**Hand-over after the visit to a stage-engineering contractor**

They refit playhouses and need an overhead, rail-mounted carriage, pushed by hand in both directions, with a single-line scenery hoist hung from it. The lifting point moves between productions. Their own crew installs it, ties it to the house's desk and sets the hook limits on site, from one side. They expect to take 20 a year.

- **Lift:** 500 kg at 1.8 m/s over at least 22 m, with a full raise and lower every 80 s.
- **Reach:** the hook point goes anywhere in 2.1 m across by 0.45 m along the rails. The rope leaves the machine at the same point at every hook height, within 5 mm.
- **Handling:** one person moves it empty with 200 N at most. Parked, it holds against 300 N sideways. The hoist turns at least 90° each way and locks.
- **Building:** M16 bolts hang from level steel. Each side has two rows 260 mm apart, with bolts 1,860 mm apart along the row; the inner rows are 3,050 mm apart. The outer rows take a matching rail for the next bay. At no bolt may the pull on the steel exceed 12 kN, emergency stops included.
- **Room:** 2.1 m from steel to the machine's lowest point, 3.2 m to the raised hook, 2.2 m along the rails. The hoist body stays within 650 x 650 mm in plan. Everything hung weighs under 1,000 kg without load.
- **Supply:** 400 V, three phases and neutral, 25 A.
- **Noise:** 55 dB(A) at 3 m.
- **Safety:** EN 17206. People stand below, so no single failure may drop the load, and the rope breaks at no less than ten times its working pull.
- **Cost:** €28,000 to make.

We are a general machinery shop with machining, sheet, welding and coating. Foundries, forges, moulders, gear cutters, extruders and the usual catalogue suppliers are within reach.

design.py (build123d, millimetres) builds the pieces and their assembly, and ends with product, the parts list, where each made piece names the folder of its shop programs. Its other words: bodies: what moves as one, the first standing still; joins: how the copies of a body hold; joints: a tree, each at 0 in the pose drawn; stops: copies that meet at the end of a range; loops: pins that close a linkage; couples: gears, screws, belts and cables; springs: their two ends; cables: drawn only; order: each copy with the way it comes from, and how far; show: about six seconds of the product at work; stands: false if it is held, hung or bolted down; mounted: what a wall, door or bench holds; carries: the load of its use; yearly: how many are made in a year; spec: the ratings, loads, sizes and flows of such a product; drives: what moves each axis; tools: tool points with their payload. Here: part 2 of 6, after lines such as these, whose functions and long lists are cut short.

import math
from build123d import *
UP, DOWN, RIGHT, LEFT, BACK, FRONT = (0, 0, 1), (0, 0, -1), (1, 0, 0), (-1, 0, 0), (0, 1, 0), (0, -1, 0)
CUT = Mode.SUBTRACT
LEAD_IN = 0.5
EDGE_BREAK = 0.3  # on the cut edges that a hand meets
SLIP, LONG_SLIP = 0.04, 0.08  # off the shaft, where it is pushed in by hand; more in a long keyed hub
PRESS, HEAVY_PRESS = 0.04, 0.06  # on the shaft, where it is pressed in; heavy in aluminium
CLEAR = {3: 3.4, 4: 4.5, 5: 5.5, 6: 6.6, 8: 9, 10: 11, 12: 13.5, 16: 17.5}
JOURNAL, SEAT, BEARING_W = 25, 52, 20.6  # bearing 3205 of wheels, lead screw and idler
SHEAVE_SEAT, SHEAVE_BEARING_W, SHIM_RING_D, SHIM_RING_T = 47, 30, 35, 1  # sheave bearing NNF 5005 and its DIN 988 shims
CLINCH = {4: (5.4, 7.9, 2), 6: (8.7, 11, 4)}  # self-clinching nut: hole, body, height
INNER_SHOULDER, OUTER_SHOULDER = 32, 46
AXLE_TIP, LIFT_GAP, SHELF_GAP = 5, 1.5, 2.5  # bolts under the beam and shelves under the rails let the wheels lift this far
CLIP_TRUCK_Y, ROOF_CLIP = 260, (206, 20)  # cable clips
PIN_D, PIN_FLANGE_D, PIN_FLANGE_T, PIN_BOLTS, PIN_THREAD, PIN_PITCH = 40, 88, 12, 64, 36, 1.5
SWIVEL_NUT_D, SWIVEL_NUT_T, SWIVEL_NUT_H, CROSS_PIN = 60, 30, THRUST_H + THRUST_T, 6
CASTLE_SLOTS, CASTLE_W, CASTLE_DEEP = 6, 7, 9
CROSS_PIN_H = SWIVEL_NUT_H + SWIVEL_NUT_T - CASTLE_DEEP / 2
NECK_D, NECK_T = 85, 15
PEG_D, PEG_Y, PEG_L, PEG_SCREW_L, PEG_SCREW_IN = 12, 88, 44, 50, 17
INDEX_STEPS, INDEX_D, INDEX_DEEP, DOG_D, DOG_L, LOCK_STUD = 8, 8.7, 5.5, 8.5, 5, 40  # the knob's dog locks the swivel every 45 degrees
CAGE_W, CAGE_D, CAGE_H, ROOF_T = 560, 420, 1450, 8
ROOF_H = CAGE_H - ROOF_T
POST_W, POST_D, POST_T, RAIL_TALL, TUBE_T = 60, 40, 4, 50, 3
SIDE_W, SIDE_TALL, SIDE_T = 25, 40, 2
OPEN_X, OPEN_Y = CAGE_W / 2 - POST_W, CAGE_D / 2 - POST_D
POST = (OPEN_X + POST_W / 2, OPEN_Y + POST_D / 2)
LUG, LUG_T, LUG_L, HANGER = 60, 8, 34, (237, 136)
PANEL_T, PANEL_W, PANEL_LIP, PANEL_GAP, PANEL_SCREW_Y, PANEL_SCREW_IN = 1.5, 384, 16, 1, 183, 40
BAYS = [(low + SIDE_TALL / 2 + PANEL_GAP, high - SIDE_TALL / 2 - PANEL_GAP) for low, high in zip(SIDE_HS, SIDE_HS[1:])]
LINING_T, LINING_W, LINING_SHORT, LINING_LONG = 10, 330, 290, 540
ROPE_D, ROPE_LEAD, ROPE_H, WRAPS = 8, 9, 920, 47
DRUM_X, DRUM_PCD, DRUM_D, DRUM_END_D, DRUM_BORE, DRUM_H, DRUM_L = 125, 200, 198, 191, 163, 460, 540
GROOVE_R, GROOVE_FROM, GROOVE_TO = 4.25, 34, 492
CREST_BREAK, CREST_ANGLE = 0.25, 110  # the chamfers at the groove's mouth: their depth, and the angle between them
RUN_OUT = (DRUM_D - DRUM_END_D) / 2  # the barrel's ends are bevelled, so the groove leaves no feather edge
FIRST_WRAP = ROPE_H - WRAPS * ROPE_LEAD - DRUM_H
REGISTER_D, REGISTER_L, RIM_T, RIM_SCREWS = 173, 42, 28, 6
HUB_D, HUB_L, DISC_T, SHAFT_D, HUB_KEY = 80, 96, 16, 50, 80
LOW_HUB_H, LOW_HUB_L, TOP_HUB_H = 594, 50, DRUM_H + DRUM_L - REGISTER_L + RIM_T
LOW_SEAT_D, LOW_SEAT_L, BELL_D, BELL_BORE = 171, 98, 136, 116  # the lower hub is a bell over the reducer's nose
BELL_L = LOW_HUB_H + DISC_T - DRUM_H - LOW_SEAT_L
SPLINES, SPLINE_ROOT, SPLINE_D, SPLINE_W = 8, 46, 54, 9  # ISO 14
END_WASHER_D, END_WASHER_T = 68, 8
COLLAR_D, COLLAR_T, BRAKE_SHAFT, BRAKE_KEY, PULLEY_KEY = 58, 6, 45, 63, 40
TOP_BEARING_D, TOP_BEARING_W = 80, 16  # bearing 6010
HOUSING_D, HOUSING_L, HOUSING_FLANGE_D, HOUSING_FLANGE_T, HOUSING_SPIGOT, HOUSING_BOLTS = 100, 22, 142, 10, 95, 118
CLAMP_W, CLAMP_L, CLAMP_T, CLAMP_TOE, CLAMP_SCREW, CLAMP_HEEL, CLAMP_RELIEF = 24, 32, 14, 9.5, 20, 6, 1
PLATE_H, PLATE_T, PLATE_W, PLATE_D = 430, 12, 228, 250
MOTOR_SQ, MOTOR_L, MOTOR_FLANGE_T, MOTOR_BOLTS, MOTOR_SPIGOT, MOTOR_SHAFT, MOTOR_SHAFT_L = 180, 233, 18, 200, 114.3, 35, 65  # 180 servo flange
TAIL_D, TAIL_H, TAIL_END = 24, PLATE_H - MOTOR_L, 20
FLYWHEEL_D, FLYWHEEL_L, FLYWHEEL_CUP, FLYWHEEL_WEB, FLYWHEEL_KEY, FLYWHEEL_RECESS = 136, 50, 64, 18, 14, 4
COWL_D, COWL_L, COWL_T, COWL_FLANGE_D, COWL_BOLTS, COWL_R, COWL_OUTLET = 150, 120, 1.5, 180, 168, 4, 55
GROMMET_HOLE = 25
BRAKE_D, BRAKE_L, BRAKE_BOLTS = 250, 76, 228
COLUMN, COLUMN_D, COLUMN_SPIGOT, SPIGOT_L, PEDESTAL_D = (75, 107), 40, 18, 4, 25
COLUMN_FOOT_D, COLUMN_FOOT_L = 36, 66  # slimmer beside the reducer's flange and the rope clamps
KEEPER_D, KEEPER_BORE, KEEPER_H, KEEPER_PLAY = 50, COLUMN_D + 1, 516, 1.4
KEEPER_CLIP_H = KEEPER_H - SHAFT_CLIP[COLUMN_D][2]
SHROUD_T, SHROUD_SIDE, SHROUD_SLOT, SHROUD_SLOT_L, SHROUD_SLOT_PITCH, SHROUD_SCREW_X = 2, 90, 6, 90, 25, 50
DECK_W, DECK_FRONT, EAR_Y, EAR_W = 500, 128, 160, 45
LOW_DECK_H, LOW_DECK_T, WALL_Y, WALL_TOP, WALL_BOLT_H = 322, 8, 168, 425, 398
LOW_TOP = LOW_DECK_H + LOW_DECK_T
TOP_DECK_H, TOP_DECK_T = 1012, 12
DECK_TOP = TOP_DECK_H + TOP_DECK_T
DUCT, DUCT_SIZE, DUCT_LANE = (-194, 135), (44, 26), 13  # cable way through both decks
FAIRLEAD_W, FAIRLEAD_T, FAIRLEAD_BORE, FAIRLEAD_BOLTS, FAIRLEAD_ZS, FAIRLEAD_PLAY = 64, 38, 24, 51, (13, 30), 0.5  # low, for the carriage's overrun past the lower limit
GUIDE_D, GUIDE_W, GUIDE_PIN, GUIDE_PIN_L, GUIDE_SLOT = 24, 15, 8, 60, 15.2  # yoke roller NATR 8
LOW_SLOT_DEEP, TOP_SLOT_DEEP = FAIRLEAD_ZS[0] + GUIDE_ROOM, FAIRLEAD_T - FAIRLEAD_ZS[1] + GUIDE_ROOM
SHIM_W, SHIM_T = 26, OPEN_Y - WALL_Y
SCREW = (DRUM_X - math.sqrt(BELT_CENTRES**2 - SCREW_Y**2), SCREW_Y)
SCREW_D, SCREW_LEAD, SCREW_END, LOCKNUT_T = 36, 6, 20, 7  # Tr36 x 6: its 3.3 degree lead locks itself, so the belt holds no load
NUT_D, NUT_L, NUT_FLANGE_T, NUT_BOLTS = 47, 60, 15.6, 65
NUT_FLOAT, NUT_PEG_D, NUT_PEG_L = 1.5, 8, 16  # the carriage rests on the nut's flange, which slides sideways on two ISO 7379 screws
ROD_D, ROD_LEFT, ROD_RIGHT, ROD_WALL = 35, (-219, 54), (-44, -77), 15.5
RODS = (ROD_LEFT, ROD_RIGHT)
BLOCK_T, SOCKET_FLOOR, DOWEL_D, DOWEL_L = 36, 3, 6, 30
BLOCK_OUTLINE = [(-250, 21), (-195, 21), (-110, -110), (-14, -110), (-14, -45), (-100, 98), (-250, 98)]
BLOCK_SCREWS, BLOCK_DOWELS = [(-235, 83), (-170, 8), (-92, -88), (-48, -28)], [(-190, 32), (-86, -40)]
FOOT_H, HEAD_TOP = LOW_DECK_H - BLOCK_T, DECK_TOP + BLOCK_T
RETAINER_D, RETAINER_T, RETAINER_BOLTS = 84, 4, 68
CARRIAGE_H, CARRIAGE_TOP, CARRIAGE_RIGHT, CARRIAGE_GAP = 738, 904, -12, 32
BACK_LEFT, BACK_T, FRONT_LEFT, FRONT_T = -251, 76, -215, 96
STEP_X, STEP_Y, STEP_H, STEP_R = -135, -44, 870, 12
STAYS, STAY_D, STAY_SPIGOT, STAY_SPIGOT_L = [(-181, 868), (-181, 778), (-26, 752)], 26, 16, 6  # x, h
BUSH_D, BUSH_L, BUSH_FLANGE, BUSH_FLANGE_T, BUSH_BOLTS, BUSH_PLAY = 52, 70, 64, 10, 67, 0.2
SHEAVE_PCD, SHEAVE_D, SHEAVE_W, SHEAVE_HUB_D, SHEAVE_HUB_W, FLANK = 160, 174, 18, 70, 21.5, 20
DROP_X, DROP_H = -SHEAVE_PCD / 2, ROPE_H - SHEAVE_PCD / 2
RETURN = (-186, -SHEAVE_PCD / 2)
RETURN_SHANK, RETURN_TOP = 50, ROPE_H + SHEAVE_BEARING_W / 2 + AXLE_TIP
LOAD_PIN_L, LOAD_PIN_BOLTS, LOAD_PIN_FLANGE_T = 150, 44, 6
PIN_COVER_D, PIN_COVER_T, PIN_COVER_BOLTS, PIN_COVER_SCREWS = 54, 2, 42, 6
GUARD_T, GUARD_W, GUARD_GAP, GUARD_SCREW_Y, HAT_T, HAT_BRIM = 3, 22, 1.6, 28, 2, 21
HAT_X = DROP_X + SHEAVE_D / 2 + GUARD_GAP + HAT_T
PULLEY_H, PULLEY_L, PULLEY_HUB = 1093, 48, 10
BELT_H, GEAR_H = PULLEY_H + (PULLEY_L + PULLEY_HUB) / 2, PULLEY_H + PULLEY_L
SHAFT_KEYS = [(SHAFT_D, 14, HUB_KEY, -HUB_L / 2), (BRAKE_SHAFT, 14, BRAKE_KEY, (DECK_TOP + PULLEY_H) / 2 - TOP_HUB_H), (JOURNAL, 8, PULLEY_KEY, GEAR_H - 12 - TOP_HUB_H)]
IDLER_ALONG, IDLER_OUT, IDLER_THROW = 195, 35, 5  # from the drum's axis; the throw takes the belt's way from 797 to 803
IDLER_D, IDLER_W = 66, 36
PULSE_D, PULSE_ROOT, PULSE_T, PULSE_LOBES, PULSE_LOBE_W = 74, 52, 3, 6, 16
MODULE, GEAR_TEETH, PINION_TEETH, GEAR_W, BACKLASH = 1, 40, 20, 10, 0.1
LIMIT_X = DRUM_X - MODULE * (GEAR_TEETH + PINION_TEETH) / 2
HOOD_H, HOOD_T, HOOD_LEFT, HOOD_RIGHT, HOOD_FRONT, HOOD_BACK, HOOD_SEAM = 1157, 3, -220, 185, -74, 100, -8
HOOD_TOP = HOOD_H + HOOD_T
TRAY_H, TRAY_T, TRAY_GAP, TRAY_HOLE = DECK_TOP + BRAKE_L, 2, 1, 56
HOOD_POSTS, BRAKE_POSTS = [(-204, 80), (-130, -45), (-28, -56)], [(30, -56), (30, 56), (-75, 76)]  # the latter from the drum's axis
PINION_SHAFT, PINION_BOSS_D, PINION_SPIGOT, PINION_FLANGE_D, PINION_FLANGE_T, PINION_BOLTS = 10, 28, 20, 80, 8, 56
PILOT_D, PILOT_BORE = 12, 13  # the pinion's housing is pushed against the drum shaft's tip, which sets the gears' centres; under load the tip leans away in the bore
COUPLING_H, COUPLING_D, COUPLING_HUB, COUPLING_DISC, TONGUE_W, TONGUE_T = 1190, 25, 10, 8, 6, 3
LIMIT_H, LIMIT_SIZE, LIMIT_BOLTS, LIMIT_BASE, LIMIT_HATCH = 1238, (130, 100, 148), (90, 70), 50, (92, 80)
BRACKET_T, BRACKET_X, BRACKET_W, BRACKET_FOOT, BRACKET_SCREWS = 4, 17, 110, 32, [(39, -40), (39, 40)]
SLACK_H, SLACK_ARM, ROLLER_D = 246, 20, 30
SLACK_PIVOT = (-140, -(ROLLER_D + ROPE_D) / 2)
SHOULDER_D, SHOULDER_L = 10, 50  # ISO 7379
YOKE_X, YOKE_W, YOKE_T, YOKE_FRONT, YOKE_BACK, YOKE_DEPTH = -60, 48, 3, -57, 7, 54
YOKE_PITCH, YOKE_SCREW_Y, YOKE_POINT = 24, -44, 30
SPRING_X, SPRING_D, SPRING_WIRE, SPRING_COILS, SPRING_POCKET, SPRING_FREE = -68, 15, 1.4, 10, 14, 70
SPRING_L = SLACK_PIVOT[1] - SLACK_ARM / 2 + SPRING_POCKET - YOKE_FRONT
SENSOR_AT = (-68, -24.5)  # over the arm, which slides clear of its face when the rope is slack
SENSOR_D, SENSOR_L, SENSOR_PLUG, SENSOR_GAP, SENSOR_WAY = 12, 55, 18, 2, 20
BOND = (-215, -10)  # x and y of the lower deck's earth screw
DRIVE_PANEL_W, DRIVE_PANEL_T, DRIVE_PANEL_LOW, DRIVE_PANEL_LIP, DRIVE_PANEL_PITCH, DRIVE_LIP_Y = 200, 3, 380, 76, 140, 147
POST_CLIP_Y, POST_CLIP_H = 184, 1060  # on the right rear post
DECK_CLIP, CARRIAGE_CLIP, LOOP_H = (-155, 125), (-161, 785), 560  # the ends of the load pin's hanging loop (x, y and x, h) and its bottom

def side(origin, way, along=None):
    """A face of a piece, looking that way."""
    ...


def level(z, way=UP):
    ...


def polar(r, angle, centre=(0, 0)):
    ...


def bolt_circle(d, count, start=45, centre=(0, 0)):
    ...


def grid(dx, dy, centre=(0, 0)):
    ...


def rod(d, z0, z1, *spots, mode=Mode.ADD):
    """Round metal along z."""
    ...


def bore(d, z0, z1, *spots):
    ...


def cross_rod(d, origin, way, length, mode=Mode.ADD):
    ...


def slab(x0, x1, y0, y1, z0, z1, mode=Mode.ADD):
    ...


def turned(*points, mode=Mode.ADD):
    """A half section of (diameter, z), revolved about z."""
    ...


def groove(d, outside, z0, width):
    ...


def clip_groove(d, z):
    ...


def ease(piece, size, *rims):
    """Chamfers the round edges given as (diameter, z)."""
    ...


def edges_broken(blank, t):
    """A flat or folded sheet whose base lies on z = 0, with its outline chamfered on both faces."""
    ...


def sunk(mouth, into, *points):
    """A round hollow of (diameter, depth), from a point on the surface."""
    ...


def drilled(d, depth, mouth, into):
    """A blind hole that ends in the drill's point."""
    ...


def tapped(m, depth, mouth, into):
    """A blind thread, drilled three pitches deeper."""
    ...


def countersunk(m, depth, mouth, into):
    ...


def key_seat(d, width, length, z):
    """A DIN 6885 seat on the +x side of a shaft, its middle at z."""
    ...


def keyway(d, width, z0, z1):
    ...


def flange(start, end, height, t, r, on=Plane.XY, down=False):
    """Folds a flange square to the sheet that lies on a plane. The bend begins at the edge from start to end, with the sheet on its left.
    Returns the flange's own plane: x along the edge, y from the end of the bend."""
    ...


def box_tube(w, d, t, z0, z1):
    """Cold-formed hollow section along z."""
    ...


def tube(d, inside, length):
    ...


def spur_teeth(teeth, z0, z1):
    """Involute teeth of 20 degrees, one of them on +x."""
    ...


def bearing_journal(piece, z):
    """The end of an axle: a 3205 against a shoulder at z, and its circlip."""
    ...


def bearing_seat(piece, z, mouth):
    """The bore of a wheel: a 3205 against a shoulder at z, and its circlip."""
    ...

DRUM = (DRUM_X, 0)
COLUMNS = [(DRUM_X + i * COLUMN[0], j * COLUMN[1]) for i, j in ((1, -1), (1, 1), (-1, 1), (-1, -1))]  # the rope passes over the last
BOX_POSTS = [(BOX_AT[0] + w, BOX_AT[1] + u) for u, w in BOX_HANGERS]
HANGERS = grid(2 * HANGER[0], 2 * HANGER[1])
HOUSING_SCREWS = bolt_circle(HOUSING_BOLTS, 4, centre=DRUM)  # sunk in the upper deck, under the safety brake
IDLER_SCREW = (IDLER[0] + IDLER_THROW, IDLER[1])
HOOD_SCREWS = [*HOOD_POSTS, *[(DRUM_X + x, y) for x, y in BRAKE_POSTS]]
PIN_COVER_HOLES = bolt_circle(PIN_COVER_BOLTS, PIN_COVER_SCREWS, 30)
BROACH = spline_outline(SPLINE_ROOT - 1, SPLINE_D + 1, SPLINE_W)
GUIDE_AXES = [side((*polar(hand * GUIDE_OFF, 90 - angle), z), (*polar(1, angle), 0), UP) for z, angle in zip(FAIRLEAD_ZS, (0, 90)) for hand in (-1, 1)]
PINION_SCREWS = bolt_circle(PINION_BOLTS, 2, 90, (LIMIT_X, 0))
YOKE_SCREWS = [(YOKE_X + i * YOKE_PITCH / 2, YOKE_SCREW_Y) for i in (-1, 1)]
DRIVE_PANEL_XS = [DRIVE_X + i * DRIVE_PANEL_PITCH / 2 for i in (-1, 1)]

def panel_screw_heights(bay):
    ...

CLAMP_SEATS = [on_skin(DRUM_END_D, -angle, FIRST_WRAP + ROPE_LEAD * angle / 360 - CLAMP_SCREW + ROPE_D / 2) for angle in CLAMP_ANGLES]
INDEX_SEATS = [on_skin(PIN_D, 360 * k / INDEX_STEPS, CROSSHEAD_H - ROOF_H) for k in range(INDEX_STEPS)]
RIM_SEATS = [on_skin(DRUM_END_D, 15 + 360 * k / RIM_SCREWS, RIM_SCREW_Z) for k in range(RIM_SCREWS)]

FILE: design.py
def make_swivel_pin():
    shoulder = SWIVEL_NUT_H - ROOF_H - 1
    top = shoulder + SWIVEL_NUT_T + 4
    with BuildPart() as pin:
        rod(PIN_FLANGE_D, -PIN_FLANGE_T, 0)
        rod(PIN_D - SLIP, 0, shoulder)
        fillet(pin.edges().filter_by(GeomType.CIRCLE).filter_by_position(Axis.Z, 0, 0).sort_by(SortBy.RADIUS)[0], 2)
        rod(PIN_THREAD, shoulder, top)
        groove(PIN_THREAD - 2.3, PIN_THREAD, shoulder, 4.15)
        ease(pin, 1, (PIN_THREAD, top), (PIN_D - SLIP, shoulder), (PIN_FLANGE_D, -PIN_FLANGE_T))
        bore(CLEAR[8], -PIN_FLANGE_T, 0, *bolt_circle(PIN_BOLTS, 4))
        bore(CLEAR[12], -PIN_FLANGE_T, top)  # for the catch bolt
        cross_rod(CROSS_PIN, (0, -PIN_D, CROSS_PIN_H - ROOF_H), BACK, PIN_D, CUT)
        for seat in INDEX_SEATS:
            drilled(INDEX_D, INDEX_DEEP, seat.origin, -seat.z_dir)
    return pin.part


def make_swivel_nut():
    with BuildPart() as nut:
        rod(SWIVEL_NUT_D, 0, SWIVEL_NUT_T)
        bore(PIN_THREAD, 0, SWIVEL_NUT_T)
        ease(nut, 1, (SWIVEL_NUT_D, 0), (SWIVEL_NUT_D, SWIVEL_NUT_T))
        with BuildSketch(level(SWIVEL_NUT_T)):  # castellated: the cross pin finds a slot at every sixth of a turn
            with PolarLocations(SWIVEL_NUT_D / 2, CASTLE_SLOTS, 90):
                Rectangle(SWIVEL_NUT_D / 2, CASTLE_W)
        extrude(amount=-CASTLE_DEEP, mode=CUT)
    return nut.part


def make_neck():
    with BuildPart() as neck:
        rod(NECK_D, 0, NECK_T)
        bore(PIN_D, 0, NECK_T)
        ease(neck, 2, (NECK_D, NECK_T))
        ease(neck, 1, (PIN_D, 0))
        bore(8, 0, NECK_T, *bolt_circle(PIN_BOLTS, 4))
    return neck.part


def make_stop_peg():
    with BuildPart() as peg:
        rod(PEG_D, 0, PEG_L)
    return peg.part


# Cage


def post(sx, sy):
    """The post at the corner with these signs of x and y."""
    with BuildPart() as upright:
        box_tube(POST_W, POST_D, POST_T, 0, ROOF_H)
        chamfer(upright.edges().group_by(Axis.Z)[0], EDGE_BREAK)
        for h in [h for bay in BAYS for h in panel_screw_heights(bay)]:
            cross_rod(4, (sx * POST_W / 2, sy * (PANEL_SCREW_Y - POST[1]), h), (-sx, 0, 0), POST_T, CUT)
        if sy > 0:
            cross_rod(16.25, (sx * (HANGER[0] - POST[0]), -POST_D / 2, WALL_BOLT_H), BACK, POST_D, CUT)
        if sx > 0 and sy > 0:
            cross_rod(4, (-POST_W / 2, POST_CLIP_Y - POST[1], POST_CLIP_H), RIGHT, POST_T, CUT)
    return upright.part


def make_front_left_post():
    return post(-1, -1)


def make_front_right_post():
    return post(1, -1)


def make_rear_left_post():
    return post(-1, 1)


def make_rear_right_post():
    return post(1, 1)


def make_post_sleeve():
    """Keeps the wall bolt from crushing the post."""
    return tube(16, 11, POST_D)


def make_cross_rail():
    with BuildPart() as rail:
        box_tube(POST_D, RAIL_TALL, TUBE_T, -OPEN_X, OPEN_X)
        cross_rod(4.5, (0, -RAIL_TALL / 2, 0), BACK, TUBE_T, CUT)  # vent
    return rail.part


def make_roof_beam():
    with BuildPart() as beam:
        box_tube(POST_D, RAIL_TALL, TUBE_T, -OPEN_Y, OPEN_Y)
        cross_rod(4.5, (0, -RAIL_TALL / 2, OPEN_Y - 30), BACK, TUBE_T, CUT)  # vent
    return beam.part


def make_side_rail():
    with BuildPart() as rail:
        box_tube(SIDE_W, SIDE_TALL, SIDE_T, -OPEN_Y, OPEN_Y)
        cross_rod(4.5, (0, -SIDE_TALL / 2, 0), BACK, SIDE_T, CUT)  # vent
    return rail.part


def make_deck_lug():
    """Its x leg lies on the deck, its y leg on the post."""
    with BuildPart() as lug:
        slab(0, LUG, 0, LUG, -LUG_L / 2, LUG_L / 2)
        slab(LUG_T, LUG, LUG_T, LUG, -LUG_L / 2, LUG_L / 2, CUT)
        cross_rod(CLEAR[12], (OPEN_Y - HANGER[1], 0, 0), BACK, LUG_T, CUT)
    return lug.part


def roof_blank():
    with BuildPart() as roof:
        with BuildSketch():
            RectangleRounded(CAGE_W, CAGE_D, 2 * POST_T)
        extrude(amount=ROOF_T)
        bore(PIN_D + 5, 0, ROOF_T)
        bore(CLEAR[8], 0, ROOF_T, *bolt_circle(PIN_BOLTS, 4))
        bore(PEG_D + 0.25, 0, ROOF_T, (0, PEG_Y))
        bore(6, 0, ROOF_T, ROOF_CLIP)
    return roof.part


def make_roof():
    return edges_broken(roof_blank(), ROOF_T)


def panel_blank(bay):
    """Its outside lies on z = 0; the lips reach in between the posts."""
    t = r = PANEL_T
    y, lip, middle = (bay[1] - bay[0]) / 2 - r - t, OPEN_Y - 8, sum(bay) / 2
    with BuildPart() as sheet:
        with BuildSketch():
            RectangleRounded(PANEL_W, 2 * (y - t), 3)
            Rectangle(2 * lip, 2 * y)
        extrude(amount=t)
        flange((lip, y), (-lip, y), PANEL_LIP, t, r)
        flange((-lip, -y), (lip, -y), PANEL_LIP, t, r)
        bore(CLEAR[4], 0, t, *[(hand * PANEL_SCREW_Y, h - middle) for hand in (-1, 1) for h in panel_screw_heights(bay)])
    return sheet.part


def make_bottom_panel():
    return edges_broken(panel_blank(BAYS[0]), PANEL_T)


def make_middle_panel():
    return edges_broken(panel_blank(BAYS[1]), PANEL_T)


def make_top_panel():
    return edges_broken(panel_blank(BAYS[2]), PANEL_T)


def lining(tall):
    with BuildPart() as foam:
        with BuildSketch():
            RectangleRounded(LINING_W, tall, 5)
        extrude(amount=LINING_T)
    return foam.part


def make_short_lining():
    return lining(LINING_SHORT)


def make_long_lining():
    return lining(LINING_LONG)


# Winch frame


def upper_deck_blank():
    t = TOP_DECK_T
    with BuildPart() as deck:
        with BuildSketch() as flat:
            Rectangle(DECK_W, 2 * EAR_Y)
            with Locations((0, -DECK_FRONT)):
                Rectangle(DECK_W - 2 * EAR_W, EAR_Y, align=(Align.CENTER, Align.MAX), mode=CUT)
            fillet(flat.vertices(), 8)
            with Locations(DUCT):
                SlotOverall(*DUCT_SIZE, mode=CUT)
        extrude(amount=t)
        bore(HOUSING_SPIGOT, 0, t, DRUM)
        for x, y in HOUSING_SCREWS:
            countersunk(8, t, (x, y, t), DOWN)
        bore(8, 0, t, *BLOCK_SCREWS)
        bore(10, 0, t, *bolt_circle(BRAKE_BOLTS, 6, 30, DRUM))
        bore(ROD_D + 2, 0, t, *RODS)
        bore(OUTER_SHOULDER, 0, t, SCREW)
        bore(DOWEL_D, 0, t, *BLOCK_DOWELS)
        bore(CLEAR[12], 0, t, *HANGERS)
        bore(8, 0, t, *[(x, DRIVE_LIP_Y) for x in DRIVE_PANEL_XS])
        tapped(4, 7, (*DECK_CLIP, 0), UP)
        bore(COLUMN_SPIGOT, 0, t, *COLUMNS[:3])
        for x, y in COLUMNS[:3]:
            countersunk(12, t, (x, y, t), DOWN)
    return deck.part


def make_upper_deck():
    return edges_broken(upper_deck_blank(), TOP_DECK_T)


def lower_deck_blank():
    t, r = LOW_DECK_T, 12
    edge, wall = WALL_Y - r - t, WALL_BOLT_H - LOW_DECK_H
    with BuildPart() as deck:
        with BuildSketch() as flat:
            with Locations((0, -DECK_FRONT)):
                Rectangle(DECK_W, DECK_FRONT + edge, align=(Align.CENTER, Align.MIN))
            fillet(flat.vertices().group_by(Axis.Y)[0], 8)
            with Locations(DRUM):
                RectangleRounded(MOTOR_SQ + 4, MOTOR_SQ + 4, 6, mode=CUT)
        extrude(amount=t)
        flange((DECK_W / 2, edge), (-DECK_W / 2, edge), WALL_TOP - LOW_DECK_H, t, r)
        for x, y, width in ((DRUM_X, 0, 100), (DUCT[0], DUCT[1] - DUCT_SIZE[1] / 2, DUCT_SIZE[0])):  # cable ways, right through the bend
            with BuildSketch():
                with Locations((x, y)):
                    RectangleRounded(width, 2 * WALL_Y, t, align=(Align.CENTER, Align.MIN))
            extrude(amount=t, mode=CUT)
            with BuildSketch(side((x, edge, 0), BACK)):
                RectangleRounded(width, 2 * (r + 3 * t), t)
            extrude(amount=r + t, mode=CUT)
        bore(CLEAR[12], 0, t, *COLUMNS)
        bore(ROD_D + 2, 0, t, *RODS)
        bore(SEAT + 2, 0, t, SCREW)
        bore(CLEAR[8], 0, t, *BLOCK_SCREWS)
        bore(DOWEL_D, 0, t, *BLOCK_DOWELS)
        bore(FAIRLEAD_BORE + 16, 0, t)
        bore(6, 0, t, *grid(FAIRLEAD_BOLTS, FAIRLEAD_BOLTS))
        bore(SENSOR_D + 4, 0, t, SENSOR_AT)
        bore(5, 0, t, BOND)
        bore(CLEAR[6], 0, t, *BOX_POSTS)
        for x, d in [(-HANGER[0], CLEAR[10]), (HANGER[0], CLEAR[10]), *[(x, 8) for x in DRIVE_PANEL_XS]]:
            cross_rod(d, (x, WALL_Y, wall), FRONT, t, CUT)
    return deck.part


def make_lower_deck():
    return edges_broken(lower_deck_blank(), LOW_DECK_T)


def make_wall_shim():
    with BuildPart() as shim:
        with BuildSketch():
            RectangleRounded(SHIM_W, 2 * SHIM_W, 2)
            Circle(CLEAR[12] / 2, mode=CUT)
        extrude(amount=SHIM_T)
    return shim.part


def make_drive_plate():
    with BuildPart() as plate:
        with BuildSketch():
            RectangleRounded(PLATE_W, PLATE_D, 8)
        extrude(amount=PLATE_T)
        bore(MOTOR_SPIGOT, 0, PLATE_T)
        bore(CLEAR[12], 0, PLATE_T, *bolt_circle(MOTOR_BOLTS, 4), (-COLUMN[0], -COLUMN[1]))
        bore(COLUMN_SPIGOT, 0, PLATE_T, *[(x - DRUM_X, y) for x, y in COLUMNS[:3]])
        for x in (-SHROUD_SCREW_X, 0, SHROUD_SCREW_X):
            tapped(5, 12, (x, -PLATE_D / 2, PLATE_T / 2), BACK)
    return plate.part


def make_shroud():
    """Its front lies on z = 0, its top edge on y = 0."""
    t = r = SHROUD_T
    x, tall = PLATE_W / 2 + 0.5 - r, PLATE_H + PLATE_T - LOW_TOP - 6
    rows = [-PLATE_T - SHROUD_SLOT_PITCH * k for k in (1, 2, 3)]
    with BuildPart() as shroud:
        slab(-x, x, -tall, 0, 0, t)
        flange((x, -tall), (x, 0), SHROUD_SIDE, t, r)
        flange((-x, 0), (-x, -tall), SHROUD_SIDE, t, r)
        with BuildSketch():
            with Locations(*[(hand * PLATE_W / 4.5, y) for hand in (-1, 1) for y in rows]):
                SlotOverall(SHROUD_SLOT_L, SHROUD_SLOT)
        extrude(amount=t, mode=CUT)
        with BuildSketch(Plane.YZ):
            with Locations(*[(y, SHROUD_SIDE / 2) for y in rows]):
                SlotOverall(SHROUD_SIDE - 2 * SHROUD_SLOT_PITCH, SHROUD_SLOT, rotation=90)
        extrude(amount=PLATE_W, both=True, mode=CUT)
        bore(CLEAR[5], 0, t, *[(x, -PLATE_T / 2) for x in (-SHROUD_SCREW_X, 0, SHROUD_SCREW_X)])
    return shroud.part


def make_pedestal_spacer():
    return tube(PEDESTAL_D, 13, PLATE_H - LOW_TOP)


def make_column():
    """Its spigots line the upper deck up with the drive plate, and it holds the two square against the rope's pull on the drum."""
    length = TOP_DECK_H - PLATE_H - PLATE_T
    with BuildPart() as column:
        rod(COLUMN_FOOT_D, 0, COLUMN_FOOT_L)
        rod(COLUMN_D, COLUMN_FOOT_L, length)
        ease(column, LEAD_IN, (COLUMN_D, COLUMN_FOOT_L), (COLUMN_D, length))
        clip_groove(COLUMN_D, KEEPER_CLIP_H - PLATE_H - PLATE_T)
        rod(COLUMN_SPIGOT - SLIP, -SPIGOT_L, length + SPIGOT_L)
        ease(column, LEAD_IN, (COLUMN_SPIGOT - SLIP, -SPIGOT_L), (COLUMN_SPIGOT - SLIP, length + SPIGOT_L))
        tapped(12, 32, (0, 0, -SPIGOT_L), UP)
        tapped(12, 32, (0, 0, length + SPIGOT_L), DOWN)
    return column.part


def make_keeper_roller():
    return tube(KEEPER_D, KEEPER_BORE, TOP_DECK_H - KEEPER_H - KEEPER_PLAY)


def make_fairlead():
    """Stands on the lower deck; two crossed slots take two rollers each."""
    half = FAIRLEAD_W / 2
    with BuildPart() as block:
        slab(-half, half, -half, half, 0, FAIRLEAD_T)
        slab(-GUIDE_SLOT / 2, GUIDE_SLOT / 2, -half, half, 0, LOW_SLOT_DEEP, CUT)
        slab(-half, half, -GUIDE_SLOT / 2, GUIDE_SLOT / 2, FAIRLEAD_T - TOP_SLOT_DEEP, FAIRLEAD_T, CUT)
        bore(FAIRLEAD_BORE, 0, FAIRLEAD_T)
        bore(CLEAR[6], 0, FAIRLEAD_T, *grid(FAIRLEAD_BOLTS, FAIRLEAD_BOLTS))
        for axis in GUIDE_AXES:
            cross_rod(GUIDE_PIN, axis.origin - axis.z_dir * half, axis.z_dir, FAIRLEAD_W, CUT)
    return block.part


def make_flywheel():
    """A cup round the encoder; z = 0 is the shoulder of the motor's tail. With its 0.013 kg m2 the motor brake slows the drum by less than gravity slows the load."""
    end = FLYWHEEL_WEB + FLYWHEEL_RECESS
    with BuildPart() as wheel:
        rod(FLYWHEEL_D, end - FLYWHEEL_L, end)
        bore(FLYWHEEL_CUP, end - FLYWHEEL_L, 0)
        bore(2 * TAIL_END, FLYWHEEL_WEB, end)
        bore(TAIL_END, 0, end)
        ease(wheel, 2, (FLYWHEEL_D, end - FLYWHEEL_L), (FLYWHEEL_D, end))
        ease(wheel, LEAD_IN, (TAIL_END, 0), (FLYWHEEL_CUP, end - FLYWHEEL_L))
        keyway(TAIL_END, 6, 0, FLYWHEEL_WEB)
    return wheel.part


def make_motor_cowl():
    """Spun; its closed end lies on z = 0."""
    t, r, outer = COWL_T, COWL_R, COWL_D / 2
    with BuildPart() as cowl:
        with BuildSketch(Plane.XZ) as half:
            Polygon((0, 0), (outer, 0), (outer, COWL_L - t), (COWL_FLANGE_D / 2, COWL_L - t), (COWL_FLANGE_D / 2, COWL_L), (outer - t, COWL_L), (outer - t, t), (0, t), align=None)
            corner = lambda x, y: half.vertices().sort_by_distance((x, y))[0]
            fillet([corner(outer - t, t), corner(outer, COWL_L - t)], r)
            fillet([corner(outer, 0), corner(outer - t, COWL_L)], r + t)
        revolve(axis=Axis.Z)
        bore(CLEAR[5], COWL_L - t, COWL_L, *bolt_circle(COWL_BOLTS, 4, 0))
        cross_rod(GROMMET_HOLE, (0, 0, COWL_L - COWL_OUTLET), BACK, COWL_D, CUT)
    return cowl.part


# Drum


BED = ((DRUM_PCD - ROPE_D) / 2 + GROOVE_R, 0)  # the centre of the groove's round bed
FLANK_TOP = polar(GROOVE_R, math.degrees(math.acos((DRUM_D / 2 - CREST_BREAK - BED[0]) / GROOVE_R)), BED)  # there the bed runs into the crest's chamfer


def rope_groove():
    """The rope's left-handed groove: a round bed between chamfered crests."""
    lip = polar(2 * CREST_BREAK, CREST_ANGLE / 2, FLANK_TOP)
    with BuildSketch(Plane.XZ) as section:
        with BuildLine():
            TangentArc((BED[0] - GROOVE_R, 0), FLANK_TOP, tangent=(0, 1))
            Polyline(FLANK_TOP, lip, (lip[0], 0))
            mirror(about=Plane.XZ)
        make_face()
    turn = Edge.make_helix(ROPE_LEAD, ROPE_LEAD, BED[0] - GROOVE_R, lefthand=True)
    path = Wire([Pos(0, 0, ROPE_LEAD * k) * turn for k in range((GROOVE_TO - GROOVE_FROM) // ROPE_LEAD + 3)])
    return Pos(0, 0, FIRST_WRAP - ROPE_LEAD) * Solid.sweep(section.sketch.face(), path, is_frenet=True)


def drum_blank():
    with BuildPart() as drum:
        rod(DRUM_END_D, 0, DRUM_L)
        turned((DRUM_END_D, GROOVE_FROM), (DRUM_D, GROOVE_FROM + RUN_OUT), (DRUM_D, GROOVE_TO - RUN_OUT), (DRUM_END_D, GROOVE_TO))
        bore(DRUM_BORE, 0, DRUM_L)
        bore(LOW_SEAT_D, 0, LOW_SEAT_L)
        bore(REGISTER_D, DRUM_L - REGISTER_L, DRUM_L)
        ease(drum, 1, (DRUM_END_D, 0), (DRUM_END_D, DRUM_L), (LOW_SEAT_D, 0), (REGISTER_D, DRUM_L))
    return drum.part


def make_drum_tube():
    blank, cutter = drum_blank(), rope_groove()
    wall = (DRUM_END_D - LOW_SEAT_D) / 2
    with BuildPart() as drum:
        add(blank)
        for seats, d in ((CLAMP_SEATS, 8), (RIM_SEATS, CLEAR[10])):
            for seat in seats:
                cross_rod(d, seat.origin, -seat.z_dir, wall + 1, CUT)
        add(cutter, mode=CUT, clean=False)
    return drum.part


def make_lower_hub():
    """z = 0 is the face on the reducer's shoulder."""
    d = LOW_SEAT_D - 0.12
    with BuildPart() as hub:
        rod(d, -BELL_L, DISC_T - BELL_L)
        rod(BELL_D, -BELL_L, DISC_T)
        rod(HUB_D, DISC_T, LOW_HUB_L)
        fillet(hub.edges().filter_by(GeomType.CIRCLE).filter_by_position(Axis.Z, DISC_T, DISC_T).sort_by(SortBy.RADIUS)[0], 6)
        bore(BELL_BORE, -BELL_L, 0)
        bore(SPLINE_ROOT, 0, LOW_HUB_L)
        ease(hub, 1, (SPLINE_ROOT, 0), (HUB_D, LOW_HUB_L), (BELL_D, DISC_T), (d, DISC_T - BELL_L), (BELL_BORE, -BELL_L))
        with BuildSketch():
            Polygon(*BROACH, align=None)
        extrude(amount=LOW_HUB_L, mode=CUT)
    return hub.part


def make_upper_hub():
    """Its rim's outer face lies on z = 0, the hub hangs below."""
    d = REGISTER_D - 0.12
    with BuildPart() as hub:
        rod(d, -RIM_T, 0)
        rod(HUB_D, -HUB_L, -RIM_T)
        fillet(hub.edges().filter_by(GeomType.CIRCLE).filter_by_position(Axis.Z, -RIM_T, -RIM_T).sort_by(SortBy.RADIUS)[0], 6)
        bore(SHAFT_D, -HUB_L, 0)
        ease(hub, 1, (SHAFT_D, 0), (HUB_D, -HUB_L), (d, 0))
        ease(hub, 0.3, (d, -RIM_T))
        keyway(SHAFT_D, 14, -HUB_L, 0)
        for seat in RIM_SEATS:
            tapped(10, 20, seat.z_dir * (d / 2) - Vector(0, 0, RIM_T / 2), -seat.z_dir)
    return hub.part


def make_drum_shaft():
    """z = 0 is the collar's face on the upper hub."""
    brake, pulley, clip, tip = [h - TOP_HUB_H for h in (DECK_TOP, PULLEY_H, GEAR_H + GEAR_W, HOOD_TOP + PINION_FLANGE_T)]
    with BuildPart() as shaft:
        rod(SHAFT_D - LONG_SLIP, 1 - HUB_L, 0)
        rod(COLLAR_D, 0, COLLAR_T)
        rod(SHAFT_D, COLLAR_T, brake)
        rod(BRAKE_SHAFT - SLIP, brake, pulley)
        rod(JOURNAL - SLIP, pulley, clip + 4)
        rod(PILOT_D - SLIP, clip, tip)
        clip_groove(SHAFT_D, COLLAR_T + TOP_BEARING_W)
        clip_groove(JOURNAL, clip)
        ease(shaft, 1, (SHAFT_D - LONG_SLIP, 1 - HUB_L), (SHAFT_D, brake), (BRAKE_SHAFT - SLIP, pulley), (JOURNAL - SLIP, clip + 4), (PILOT_D - SLIP, tip))
        for seat in SHAFT_KEYS:
            key_seat(*seat)
        tapped(16, 32, (0, 0, 1 - HUB_L), UP)
    return shaft.part


def make_end_washer():
    return tube(END_WASHER_D, CLEAR[16], END_WASHER_T)


def make_rope_clamp():
    """The heel stands on the drum at z = 0; the toe, toward +y, presses the first wrap into its groove."""
    with BuildPart() as clamp:
        slab(-CLAMP_W / 2, CLAMP_W / 2, CLAMP_SCREW - CLAMP_L, CLAMP_SCREW, 0, CLAMP_T)
        slab(-CLAMP_W, CLAMP_W, CLAMP_SCREW - CLAMP_TOE, CLAMP_SCREW, 0, (DRUM_PCD + ROPE_D - DRUM_END_D) / 2, CUT)
        slab(-CLAMP_W, CLAMP_W, CLAMP_SCREW - CLAMP_L + CLAMP_HEEL, CLAMP_SCREW, 0, CLAMP_RELIEF, CUT)
        countersunk(8, CLAMP_T, (0, 0, CLAMP_T), DOWN)
    return clamp.part


def make_bearing_housing():
    """z = 0 is the flange's face under the upper deck. The spigot stands through the deck and centres the safety brake."""
    top = TOP_DECK_T + SPIGOT_L
    with BuildPart() as housing:
        rod(HOUSING_D, -HOUSING_L, 0)
        rod(HOUSING_FLANGE_D, -HOUSING_FLANGE_T, 0)
        rod(HOUSING_SPIGOT - SLIP, 0, top)
        bore(TOP_BEARING_D, -HOUSING_L, top)
        ease(housing, 1, (TOP_BEARING_D, -HOUSING_L), (HOUSING_SPIGOT - SLIP, top), (HOUSING_D, -HOUSING_L))
        bore(8, -HOUSING_FLANGE_T, 0, *bolt_circle(HOUSING_BOLTS, 4))
    return housing.part


# Level wind


def rod_block(piece, floor):
    """The outline, rod sockets, pinch bolts and dowel holes that the head and the foot block share."""
    with BuildSketch(mode=Mode.PRIVATE) as outline:
        Polygon(*BLOCK_OUTLINE, align=None)
        fillet(outline.vertices(), 10)
    extrude(outline.sketch, BLOCK_T)
    bore(DOWEL_D, 0, BLOCK_T, *BLOCK_DOWELS)
    bore(ROD_D, floor, BLOCK_T, *RODS)
    ease(piece, LEAD_IN, (ROD_D, 0), (ROD_D, BLOCK_T))
    for x, y in RODS:
        cross_rod(10, (x, y, BLOCK_T / 2), FRONT, ROD_D / 2 + ROD_WALL, CUT)


def make_head_block():
    with BuildPart() as block:
        rod_block(block, 0)
        bore(OUTER_SHOULDER, 0, BLOCK_T, SCREW)
        bore(SEAT, BLOCK_T - BEARING_W, BLOCK_T, SCREW)
        ease(block, LEAD_IN, (SEAT, BLOCK_T))
        bore(CLEAR[8], 0, BLOCK_T, *BLOCK_SCREWS)
        for m, depth, spots in ((5, 14, bolt_circle(RETAINER_BOLTS, 3, 30, SCREW)), (6, 14, HOOD_POSTS), (8, 26, [IDLER_SCREW])):
            for x, y in spots:
                tapped(m, depth, (x, y, BLOCK_T), DOWN)
    return block.part


def make_foot_block():
    with BuildPart() as block:
        rod_block(block, SOCKET_FLOOR)
        bore(ROD_D - 9, 0, BLOCK_T, *RODS)  # to drive the rods out
        bore(SEAT, 0, BLOCK_T, SCREW)
        ease(block, LEAD_IN, (SEAT, BLOCK_T))
        for x, y in BLOCK_SCREWS:
            tapped(8, 20, (x, y, BLOCK_T), DOWN)
        tapped(8, 16, (*SLACK_PIVOT, 0), UP)
        bore(SENSOR_WAY, 0, BLOCK_T, SENSOR_AT)
        for x, y in YOKE_SCREWS:
            tapped(5, 12, (x, y, 0), UP)
    return block.part


def make_bearing_retainer():
    with BuildPart() as ring:
        rod(RETAINER_D, 0, RETAINER_T)
        bore(OUTER_SHOULDER, 0, RETAINER_T)
        bore(CLEAR[5], 0, RETAINER_T, *bolt_circle(RETAINER_BOLTS, 3, 30))
    return ring.part


def make_guide_rod():
    with BuildPart() as guide:
        rod(ROD_D, 0, HEAD_TOP - FOOT_H - SOCKET_FLOOR)
    return guide.part


def pocket(d, depth, mouth, into):
    """A flat-bottomed seat with a lead-in."""
    sunk(mouth, into, (d + 2 * LEAD_IN, 0), (d, LEAD_IN), (d, depth), (0, depth))


def bush_screws(centre, z, into):
    for x, y in bolt_circle(BUSH_BOLTS, 4, centre=centre):
        tapped(6, 13, (x, y, z), into)


def make_carriage_back():
    """x and y as in the cage; its underside lies on z = 0."""
    face, tall = CARRIAGE_GAP / 2, CARRIAGE_TOP - CARRIAGE_H
    with BuildPart() as block:
        slab(BACK_LEFT, CARRIAGE_RIGHT, face, face + BACK_T, 0, tall)
        bore(ROD_D + 4, 0, tall, ROD_LEFT)
        bore(SCREW_D + 6, 0, tall, SCREW)
        for z, into in ((0, UP), (tall, DOWN)):
            pocket(BUSH_D, BUSH_L - BUSH_FLANGE_T + 1, (*ROD_LEFT, z), into)
            bush_screws(ROD_LEFT, z, into)
        pocket(NUT_D + 2 * NUT_FLOAT, NUT_L - NUT_FLANGE_T + 2, (*SCREW, 0), UP)
        for x, y in bolt_circle(NUT_BOLTS, 2, 0, SCREW):
            tapped(6, 14, (x, y, 0), UP)
        for x, h in STAYS:
            cross_rod(CLEAR[10], (x, face, h - CARRIAGE_H), BACK, BACK_T, CUT)
            pocket(STAY_SPIGOT, STAY_SPIGOT_L + 1, (x, face, h - CARRIAGE_H), BACK)
        cross_rod(JOURNAL, (DROP_X, face, DROP_H - CARRIAGE_H), BACK, BACK_T, CUT)
        for hand in (-1, 1):
            tapped(6, 13, (DROP_X, face + BACK_T, DROP_H - CARRIAGE_H + hand * LOAD_PIN_BOLTS / 2), FRONT)
        tapped(4, 8, (CARRIAGE_CLIP[0], face + BACK_T, CARRIAGE_CLIP[1] - CARRIAGE_H), FRONT)
        tapped(5, 12, (CARRIAGE_RIGHT, GUARD_SCREW_Y, DROP_H - CARRIAGE_H), LEFT)
    return block.part


def make_carriage_front():
    """x and y as in the cage; its underside lies on z = 0."""
    face, tall, step = -CARRIAGE_GAP / 2, CARRIAGE_TOP - CARRIAGE_H, STEP_H - CARRIAGE_H
    with BuildPart() as block:
        slab(FRONT_LEFT, CARRIAGE_RIGHT, face - FRONT_T, face, 0, tall)
        with BuildSketch(level(step)):
            with Locations((STEP_X, STEP_Y)):
                RectangleRounded(-FRONT_LEFT, FRONT_T, STEP_R, align=(Align.MIN, Align.MAX))
        extrude(amount=tall, mode=CUT)
        bore(BUSH_D, 0, step, ROD_RIGHT)  # one bore seats both bushes
        ease(block, LEAD_IN, (BUSH_D, 0))
        bush_screws(ROD_RIGHT, 0, UP)
        bush_screws(ROD_RIGHT, step, DOWN)
        pocket(JOURNAL, RETURN_SHANK + 2, (*RETURN, tall), DOWN)
        for x, h in STAYS:
            tapped(10, 26, (x, face, h - CARRIAGE_H), FRONT)
            pocket(STAY_SPIGOT, STAY_SPIGOT_L + 1, (x, face, h - CARRIAGE_H), FRONT)
        pocket(JOURNAL, FRONT_T, (DROP_X, face, DROP_H - CARRIAGE_H), FRONT)
        for x, z in PIN_COVER_HOLES:
            tapped(4, 8, (DROP_X + x, face - FRONT_T, DROP_H - CARRIAGE_H + z), BACK)
        tapped(5, 12, (CARRIAGE_RIGHT, -GUARD_SCREW_Y, DROP_H - CARRIAGE_H), LEFT)
    return block.part


def make_pin_cover():
    """Shuts the load pin's bore."""
    with BuildPart() as cover:
        rod(PIN_COVER_D, 0, PIN_COVER_T)
        bore(CLEAR[4], 0, PIN_COVER_T, *PIN_COVER_HOLES)
    return cover.part


def make_carriage_stay():
    end = CARRIAGE_GAP / 2 + STAY_SPIGOT_L
    with BuildPart() as stay:
        rod(STAY_D, -CARRIAGE_GAP / 2, CARRIAGE_GAP / 2)
        rod(STAY_SPIGOT - SLIP, -end, end)
        bore(CLEAR[10], -end, end)
        ease(stay, LEAD_IN, (STAY_SPIGOT - SLIP, -end), (STAY_SPIGOT - SLIP, end))
    return stay.part

def make_sheave():
    centre = ((SHEAVE_PCD - ROPE_D) / 2 + GROOVE_R, 0)
    foot = polar(GROOVE_R, 90 + FLANK, centre)
    mouth = polar(SHEAVE_W, FLANK, foot)
    with BuildPart() as sheave:
        rod(SHEAVE_D, -SHEAVE_W / 2, SHEAVE_W / 2)
        rod(SHEAVE_HUB_D, -SHEAVE_HUB_W / 2, SHEAVE_HUB_W / 2)
        with BuildSketch(Plane.XZ):
            with BuildLine():
                Polyline(foot, mouth, (mouth[0], -mouth[1]), (foot[0], -foot[1]))
                ThreePointArc(foot, (centre[0] - GROOVE_R, 0), (foot[0], -foot[1]))
            make_face()
        revolve(axis=Axis.Z, mode=CUT)
        bore(SHEAVE_SEAT, -SHEAVE_HUB_W / 2, SHEAVE_HUB_W / 2)
        ease(sheave, LEAD_IN, (SHEAVE_SEAT, SHEAVE_HUB_W / 2), (SHEAVE_D, -SHEAVE_W / 2), (SHEAVE_D, SHEAVE_W / 2))
    return sheave.part


def make_return_axle():
    """It has no shoulder where it is bent most; the bearing stands on a shim."""
    top = RETURN_TOP - CARRIAGE_TOP
    with BuildPart() as axle:
        turned((0, -RETURN_SHANK), (JOURNAL + HEAVY_PRESS, -RETURN_SHANK), (JOURNAL + HEAVY_PRESS, -1), (JOURNAL, 0), (JOURNAL, top), (0, top))
        clip_groove(JOURNAL, top - AXLE_TIP)
        ease(axle, 1, (JOURNAL + HEAVY_PRESS, -RETURN_SHANK), (JOURNAL, top))
        tapped(8, 16, (0, 0, top), DOWN)
    return axle.part


def make_return_guard():
    """Lies on the axle's end; two fingers reach down past the sheave's rim."""
    t = r = GUARD_T
    reach = SHEAVE_D / 2 + GUARD_GAP - r
    with BuildPart() as guard:
        with BuildSketch():
            Circle(GUARD_W)
            for angle in (135, 225):
                Rectangle(reach, GUARD_W, rotation=angle, align=(Align.MIN, Align.CENTER))
            Circle(CLEAR[8] / 2, mode=CUT)
        extrude(amount=t)
        for angle in (135, 225):
            tip = polar(reach, angle)
            flange(polar(GUARD_W / 2, angle - 90, tip), polar(GUARD_W / 2, angle + 90, tip), RETURN_TOP + t - ROPE_H + SHEAVE_W / 2, t, r, down=True)
    return guard.part


def make_drop_guard():
    """A hat over the drop sheave's rim, where the rope leaves; its crown lies on z = 0."""
    t = r = HAT_T
    x, y, tall = CARRIAGE_GAP / 2 - r - t, GUARD_W / 2, HAT_X - CARRIAGE_RIGHT
    with BuildPart() as guard:
        slab(-x, x, -y, y, 0, t)
        for hand in (-1, 1):
            wall = flange((hand * x, -hand * y), (hand * x, hand * y), tall - r - t, t, r)
            flange((GUARD_W, tall - 2 * (r + t)), (0, tall - 2 * (r + t)), HAT_BRIM + t, t, r, on=wall, down=True)
        bore(CLEAR[5], tall - t, tall, (-GUARD_SCREW_Y, 0), (GUARD_SCREW_Y, 0))
    return guard.part


def make_idler_post():
    """Turned about its off-centre screw, it tightens the belt."""
    seat = BELT_H - BEARING_W / 2 - HEAD_TOP
    with BuildPart() as idler:
        rod(INNER_SHOULDER, 0, seat)
        bearing_journal(idler, seat)
        bore(CLEAR[8], 0, seat + BEARING_W + AXLE_TIP, (0, -IDLER_THROW))
        drilled(CLEAR[6], 12, (0, INNER_SHOULDER / 2, (TRAY_H - HEAD_TOP) / 2), FRONT)  # for a tommy bar
    return idler.part


def make_idler_roller():
    with BuildPart() as roller:
        rod(IDLER_D, -IDLER_W / 2, IDLER_W / 2)
        bore(OUTER_SHOULDER, -IDLER_W / 2, IDLER_W / 2)
        bearing_seat(roller, -BEARING_W / 2, IDLER_W / 2)
        ease(roller, 1, (IDLER_D, -IDLER_W / 2), (IDLER_D, IDLER_W / 2))
    return roller.part


def make_pulse_wheel():
    """Keyed on the lead screw; by its pulses the drive finds a belt that has jumped or broken."""
    with BuildPart() as wheel:
        with BuildSketch() as flat:
            Circle(PULSE_ROOT / 2)
            with PolarLocations(PULSE_ROOT / 2, PULSE_LOBES, 90):
                Rectangle(PULSE_D - PULSE_ROOT + 2, PULSE_LOBE_W)
            Circle(PULSE_D / 2, mode=Mode.INTERSECT)
            fillet(flat.vertices(), 2)
        extrude(amount=PULSE_T)
        bore(SCREW_END + 0.2, 0, PULSE_T)
        slab(0, SCREW_END / 2 + 3, -3.1, 3.1, 0, PULSE_T, CUT)
    return wheel.part


def make_limit_gear():
    with BuildPart() as gear:
        spur_teeth(GEAR_TEETH, 0, GEAR_W)
        bore(JOURNAL, 0, GEAR_W)
        ease(gear, LEAD_IN, (JOURNAL, 0))
        keyway(JOURNAL, 8, 0, GEAR_W)
    return gear.part


def make_limit_pinion():
    top = COUPLING_H + COUPLING_HUB - GEAR_H
    with BuildPart() as pinion:
        spur_teeth(PINION_TEETH, 1, GEAR_W + 1)
        rod(PINION_SHAFT - SLIP, GEAR_W + 1, top)
        ease(pinion, LEAD_IN, (PINION_SHAFT - SLIP, top))
    return pinion.part


def make_pinion_housing():
    """z = 0 is the flange's face on the hood."""
    low, top = GEAR_H + GEAR_W + 1.2 - HOOD_TOP, COUPLING_H - 0.1 - HOOD_TOP
    with BuildPart() as housing:
        rod(PINION_SPIGOT - 0.1, low, 0)
        rod(PINION_FLANGE_D, 0, PINION_FLANGE_T)
        rod(PINION_BOSS_D, 0, top)
        bore(PINION_SHAFT, low, top)
        ease(housing, LEAD_IN, (PINION_SPIGOT - 0.1, low), (PINION_BOSS_D, top))
        bore(PILOT_BORE, 0, PINION_FLANGE_T, (DRUM_X - LIMIT_X + (PILOT_BORE - PILOT_D) / 2, 0))
        bore(8, 0, PINION_FLANGE_T, *bolt_circle(PINION_BOLTS, 2, 90))  # wide, for M6: it finds its place on the pilot
    return housing.part


def hood(end, skirt, screws):
    """From the seam to that end, with three skirts; x and y as in the cage, its underside on z = 0."""
    t = r = HOOD_T
    hand = 1 if end > HOOD_SEAM else -1
    front, back, seam, fold = HOOD_FRONT + r + t, HOOD_BACK - r - t, HOOD_SEAM + hand * TRAY_GAP, end - hand * (r + t)
    left, right = sorted((seam, fold - hand * t))
    slab(seam, fold, front, back, 0, t)
    flange((left, front), (right, front), skirt, t, r, down=True)
    flange((right, back), (left, back), skirt, t, r, down=True)
    flange(*[(fold, front + t), (fold, back - t)][::hand], skirt, t, r, down=True)
    bore(CLEAR[6], 0, t, *screws)


def make_hood():
    """Over the belt; it comes off without the limit gears being touched."""
    with BuildPart() as sheet:
        hood(HOOD_LEFT, HOOD_TOP - HEAD_TOP - 2, HOOD_POSTS)
        cross_rod(SENSOR_D + 0.3, (SCREW[0], HOOD_BACK, GEAR_H + PULSE_T / 2 - HOOD_H), FRONT, HOOD_T, CUT)
    return sheet.part


def make_gear_hood():
    """Over the safety brake; it carries the limit switch."""
    with BuildPart() as sheet:
        hood(HOOD_RIGHT, HOOD_TOP - TRAY_H - TRAY_T, HOOD_SCREWS[len(HOOD_POSTS):])
        bore(PINION_SPIGOT + 6, 0, HOOD_T, (LIMIT_X, 0))
        bore(PILOT_D + 6, 0, HOOD_T, DRUM)
        bore(CLINCH[6][0], 0, HOOD_T, *BRACKET_SCREWS, *PINION_SCREWS)
    return sheet.part


def make_belt_tray():
    """Shuts the hood from below; x and y as in the cage."""
    inset = HOOD_T + TRAY_GAP
    with BuildPart() as tray:
        with BuildSketch():
            with Locations((HOOD_LEFT + inset, HOOD_FRONT + inset)):
                RectangleRounded(HOOD_RIGHT - HOOD_LEFT - 2 * inset, HOOD_BACK - HOOD_FRONT - 2 * inset, 3, align=Align.MIN)
        extrude(amount=TRAY_T)
        bore(TRAY_HOLE, 0, TRAY_T, DRUM, SCREW)
        bore(INNER_SHOULDER + 2 * (IDLER_THROW + TRAY_GAP), 0, TRAY_T, IDLER_SCREW)
        bore(CLEAR[6], 0, TRAY_T, *HOOD_SCREWS)
    return tray.part


def make_limit_bracket():
    """A C of sheet; the underside of its shelf lies on z = 0, the origin on the switch's shaft."""
    t = r = BRACKET_T
    x, y, tall = BRACKET_X + r + t - LIMIT_X, BRACKET_W / 2, LIMIT_H - HOOD_TOP
    with BuildPart() as bracket:
        slab(x, LIMIT_SIZE[0] / 2, -y, y, 0, t)
        leg = flange((x, y), (x, -y), tall - r - t, t, r, down=True)
        flange((BRACKET_W, tall - 2 * (r + t)), (0, tall - 2 * (r + t)), BRACKET_FOOT + t, t, r, on=leg, down=True)
        bore(30, 0, t)
        bore(CLEAR[5], 0, t, *grid(*LIMIT_BOLTS))
        bore(CLEAR[6], t - tall, 2 * t - tall, *[(sx - LIMIT_X, sy) for sx, sy in BRACKET_SCREWS])
    return bracket.part


# Slack-rope detector


def make_slack_arm():
    """Lies along z from its pivot; y is up."""
    end = -SLACK_PIVOT[0] - SHOULDER_L / 2
    with BuildPart() as arm:
        slab(-SLACK_ARM / 2, SLACK_ARM / 2, -SLACK_ARM / 2, SLACK_ARM / 2, -15, end)
        cross_rod(SHOULDER_D, (0, SLACK_ARM, 0), FRONT, 2 * SLACK_ARM, CUT)
        tapped(8, 16, (0, 0, end), DOWN)
        cross_rod(SPRING_D + 2, (-SLACK_ARM / 2, 0, SPRING_X - SLACK_PIVOT[0]), RIGHT, SPRING_POCKET, CUT)
    return arm.part


def make_slack_roller():
    with BuildPart() as roller:
        rod(ROLLER_D, 0, SHOULDER_L - 0.6)
        bore(SHOULDER_D + 0.2, 0, SHOULDER_L)
        ease(roller, 1, (ROLLER_D, 0), (ROLLER_D, SHOULDER_L - 0.6))
    return roller.part


def make_pivot_sleeve():
    return tube(16, 11, FOOT_H - SLACK_H - SLACK_ARM / 2 - 0.5)


def make_slack_yoke():
    """Hangs under the foot block, and its legs stop the arm both ways; y as in the cage, its web's underside on z = 0."""
    t = r = YOKE_T
    x, z = YOKE_W / 2, SLACK_H - FOOT_H + t
    with BuildPart() as yoke:
        slab(-x, x, YOKE_FRONT + r, YOKE_BACK - r, 0, t)
        flange((-x, YOKE_FRONT + r), (x, YOKE_FRONT + r), YOKE_DEPTH, t, r, down=True)
        flange((x, YOKE_BACK - r), (-x, YOKE_BACK - r), YOKE_DEPTH, t, r, down=True)
        with BuildSketch(Plane.XZ.offset(-YOKE_BACK - t)) as tail:
            Polygon((-x, t - YOKE_DEPTH), (0, t - YOKE_DEPTH - YOKE_POINT), (x, t - YOKE_DEPTH), align=None)
            fillet(tail.vertices().sort_by(Axis.Y)[0], 6)
        extrude(amount=t)
        bore(CLEAR[5], 0, t, *[(sx - YOKE_X, sy) for sx, sy in YOKE_SCREWS])
        bore(SENSOR_D + 0.3, 0, t, (SENSOR_AT[0] - YOKE_X, SENSOR_AT[1]))
        cross_rod(5, (SPRING_X - YOKE_X, YOKE_FRONT, z), FRONT, t, CUT)
    return yoke.part


def make_slack_spring():
    return tube(SPRING_D, SPRING_D - 2 * SPRING_WIRE, SPRING_L)
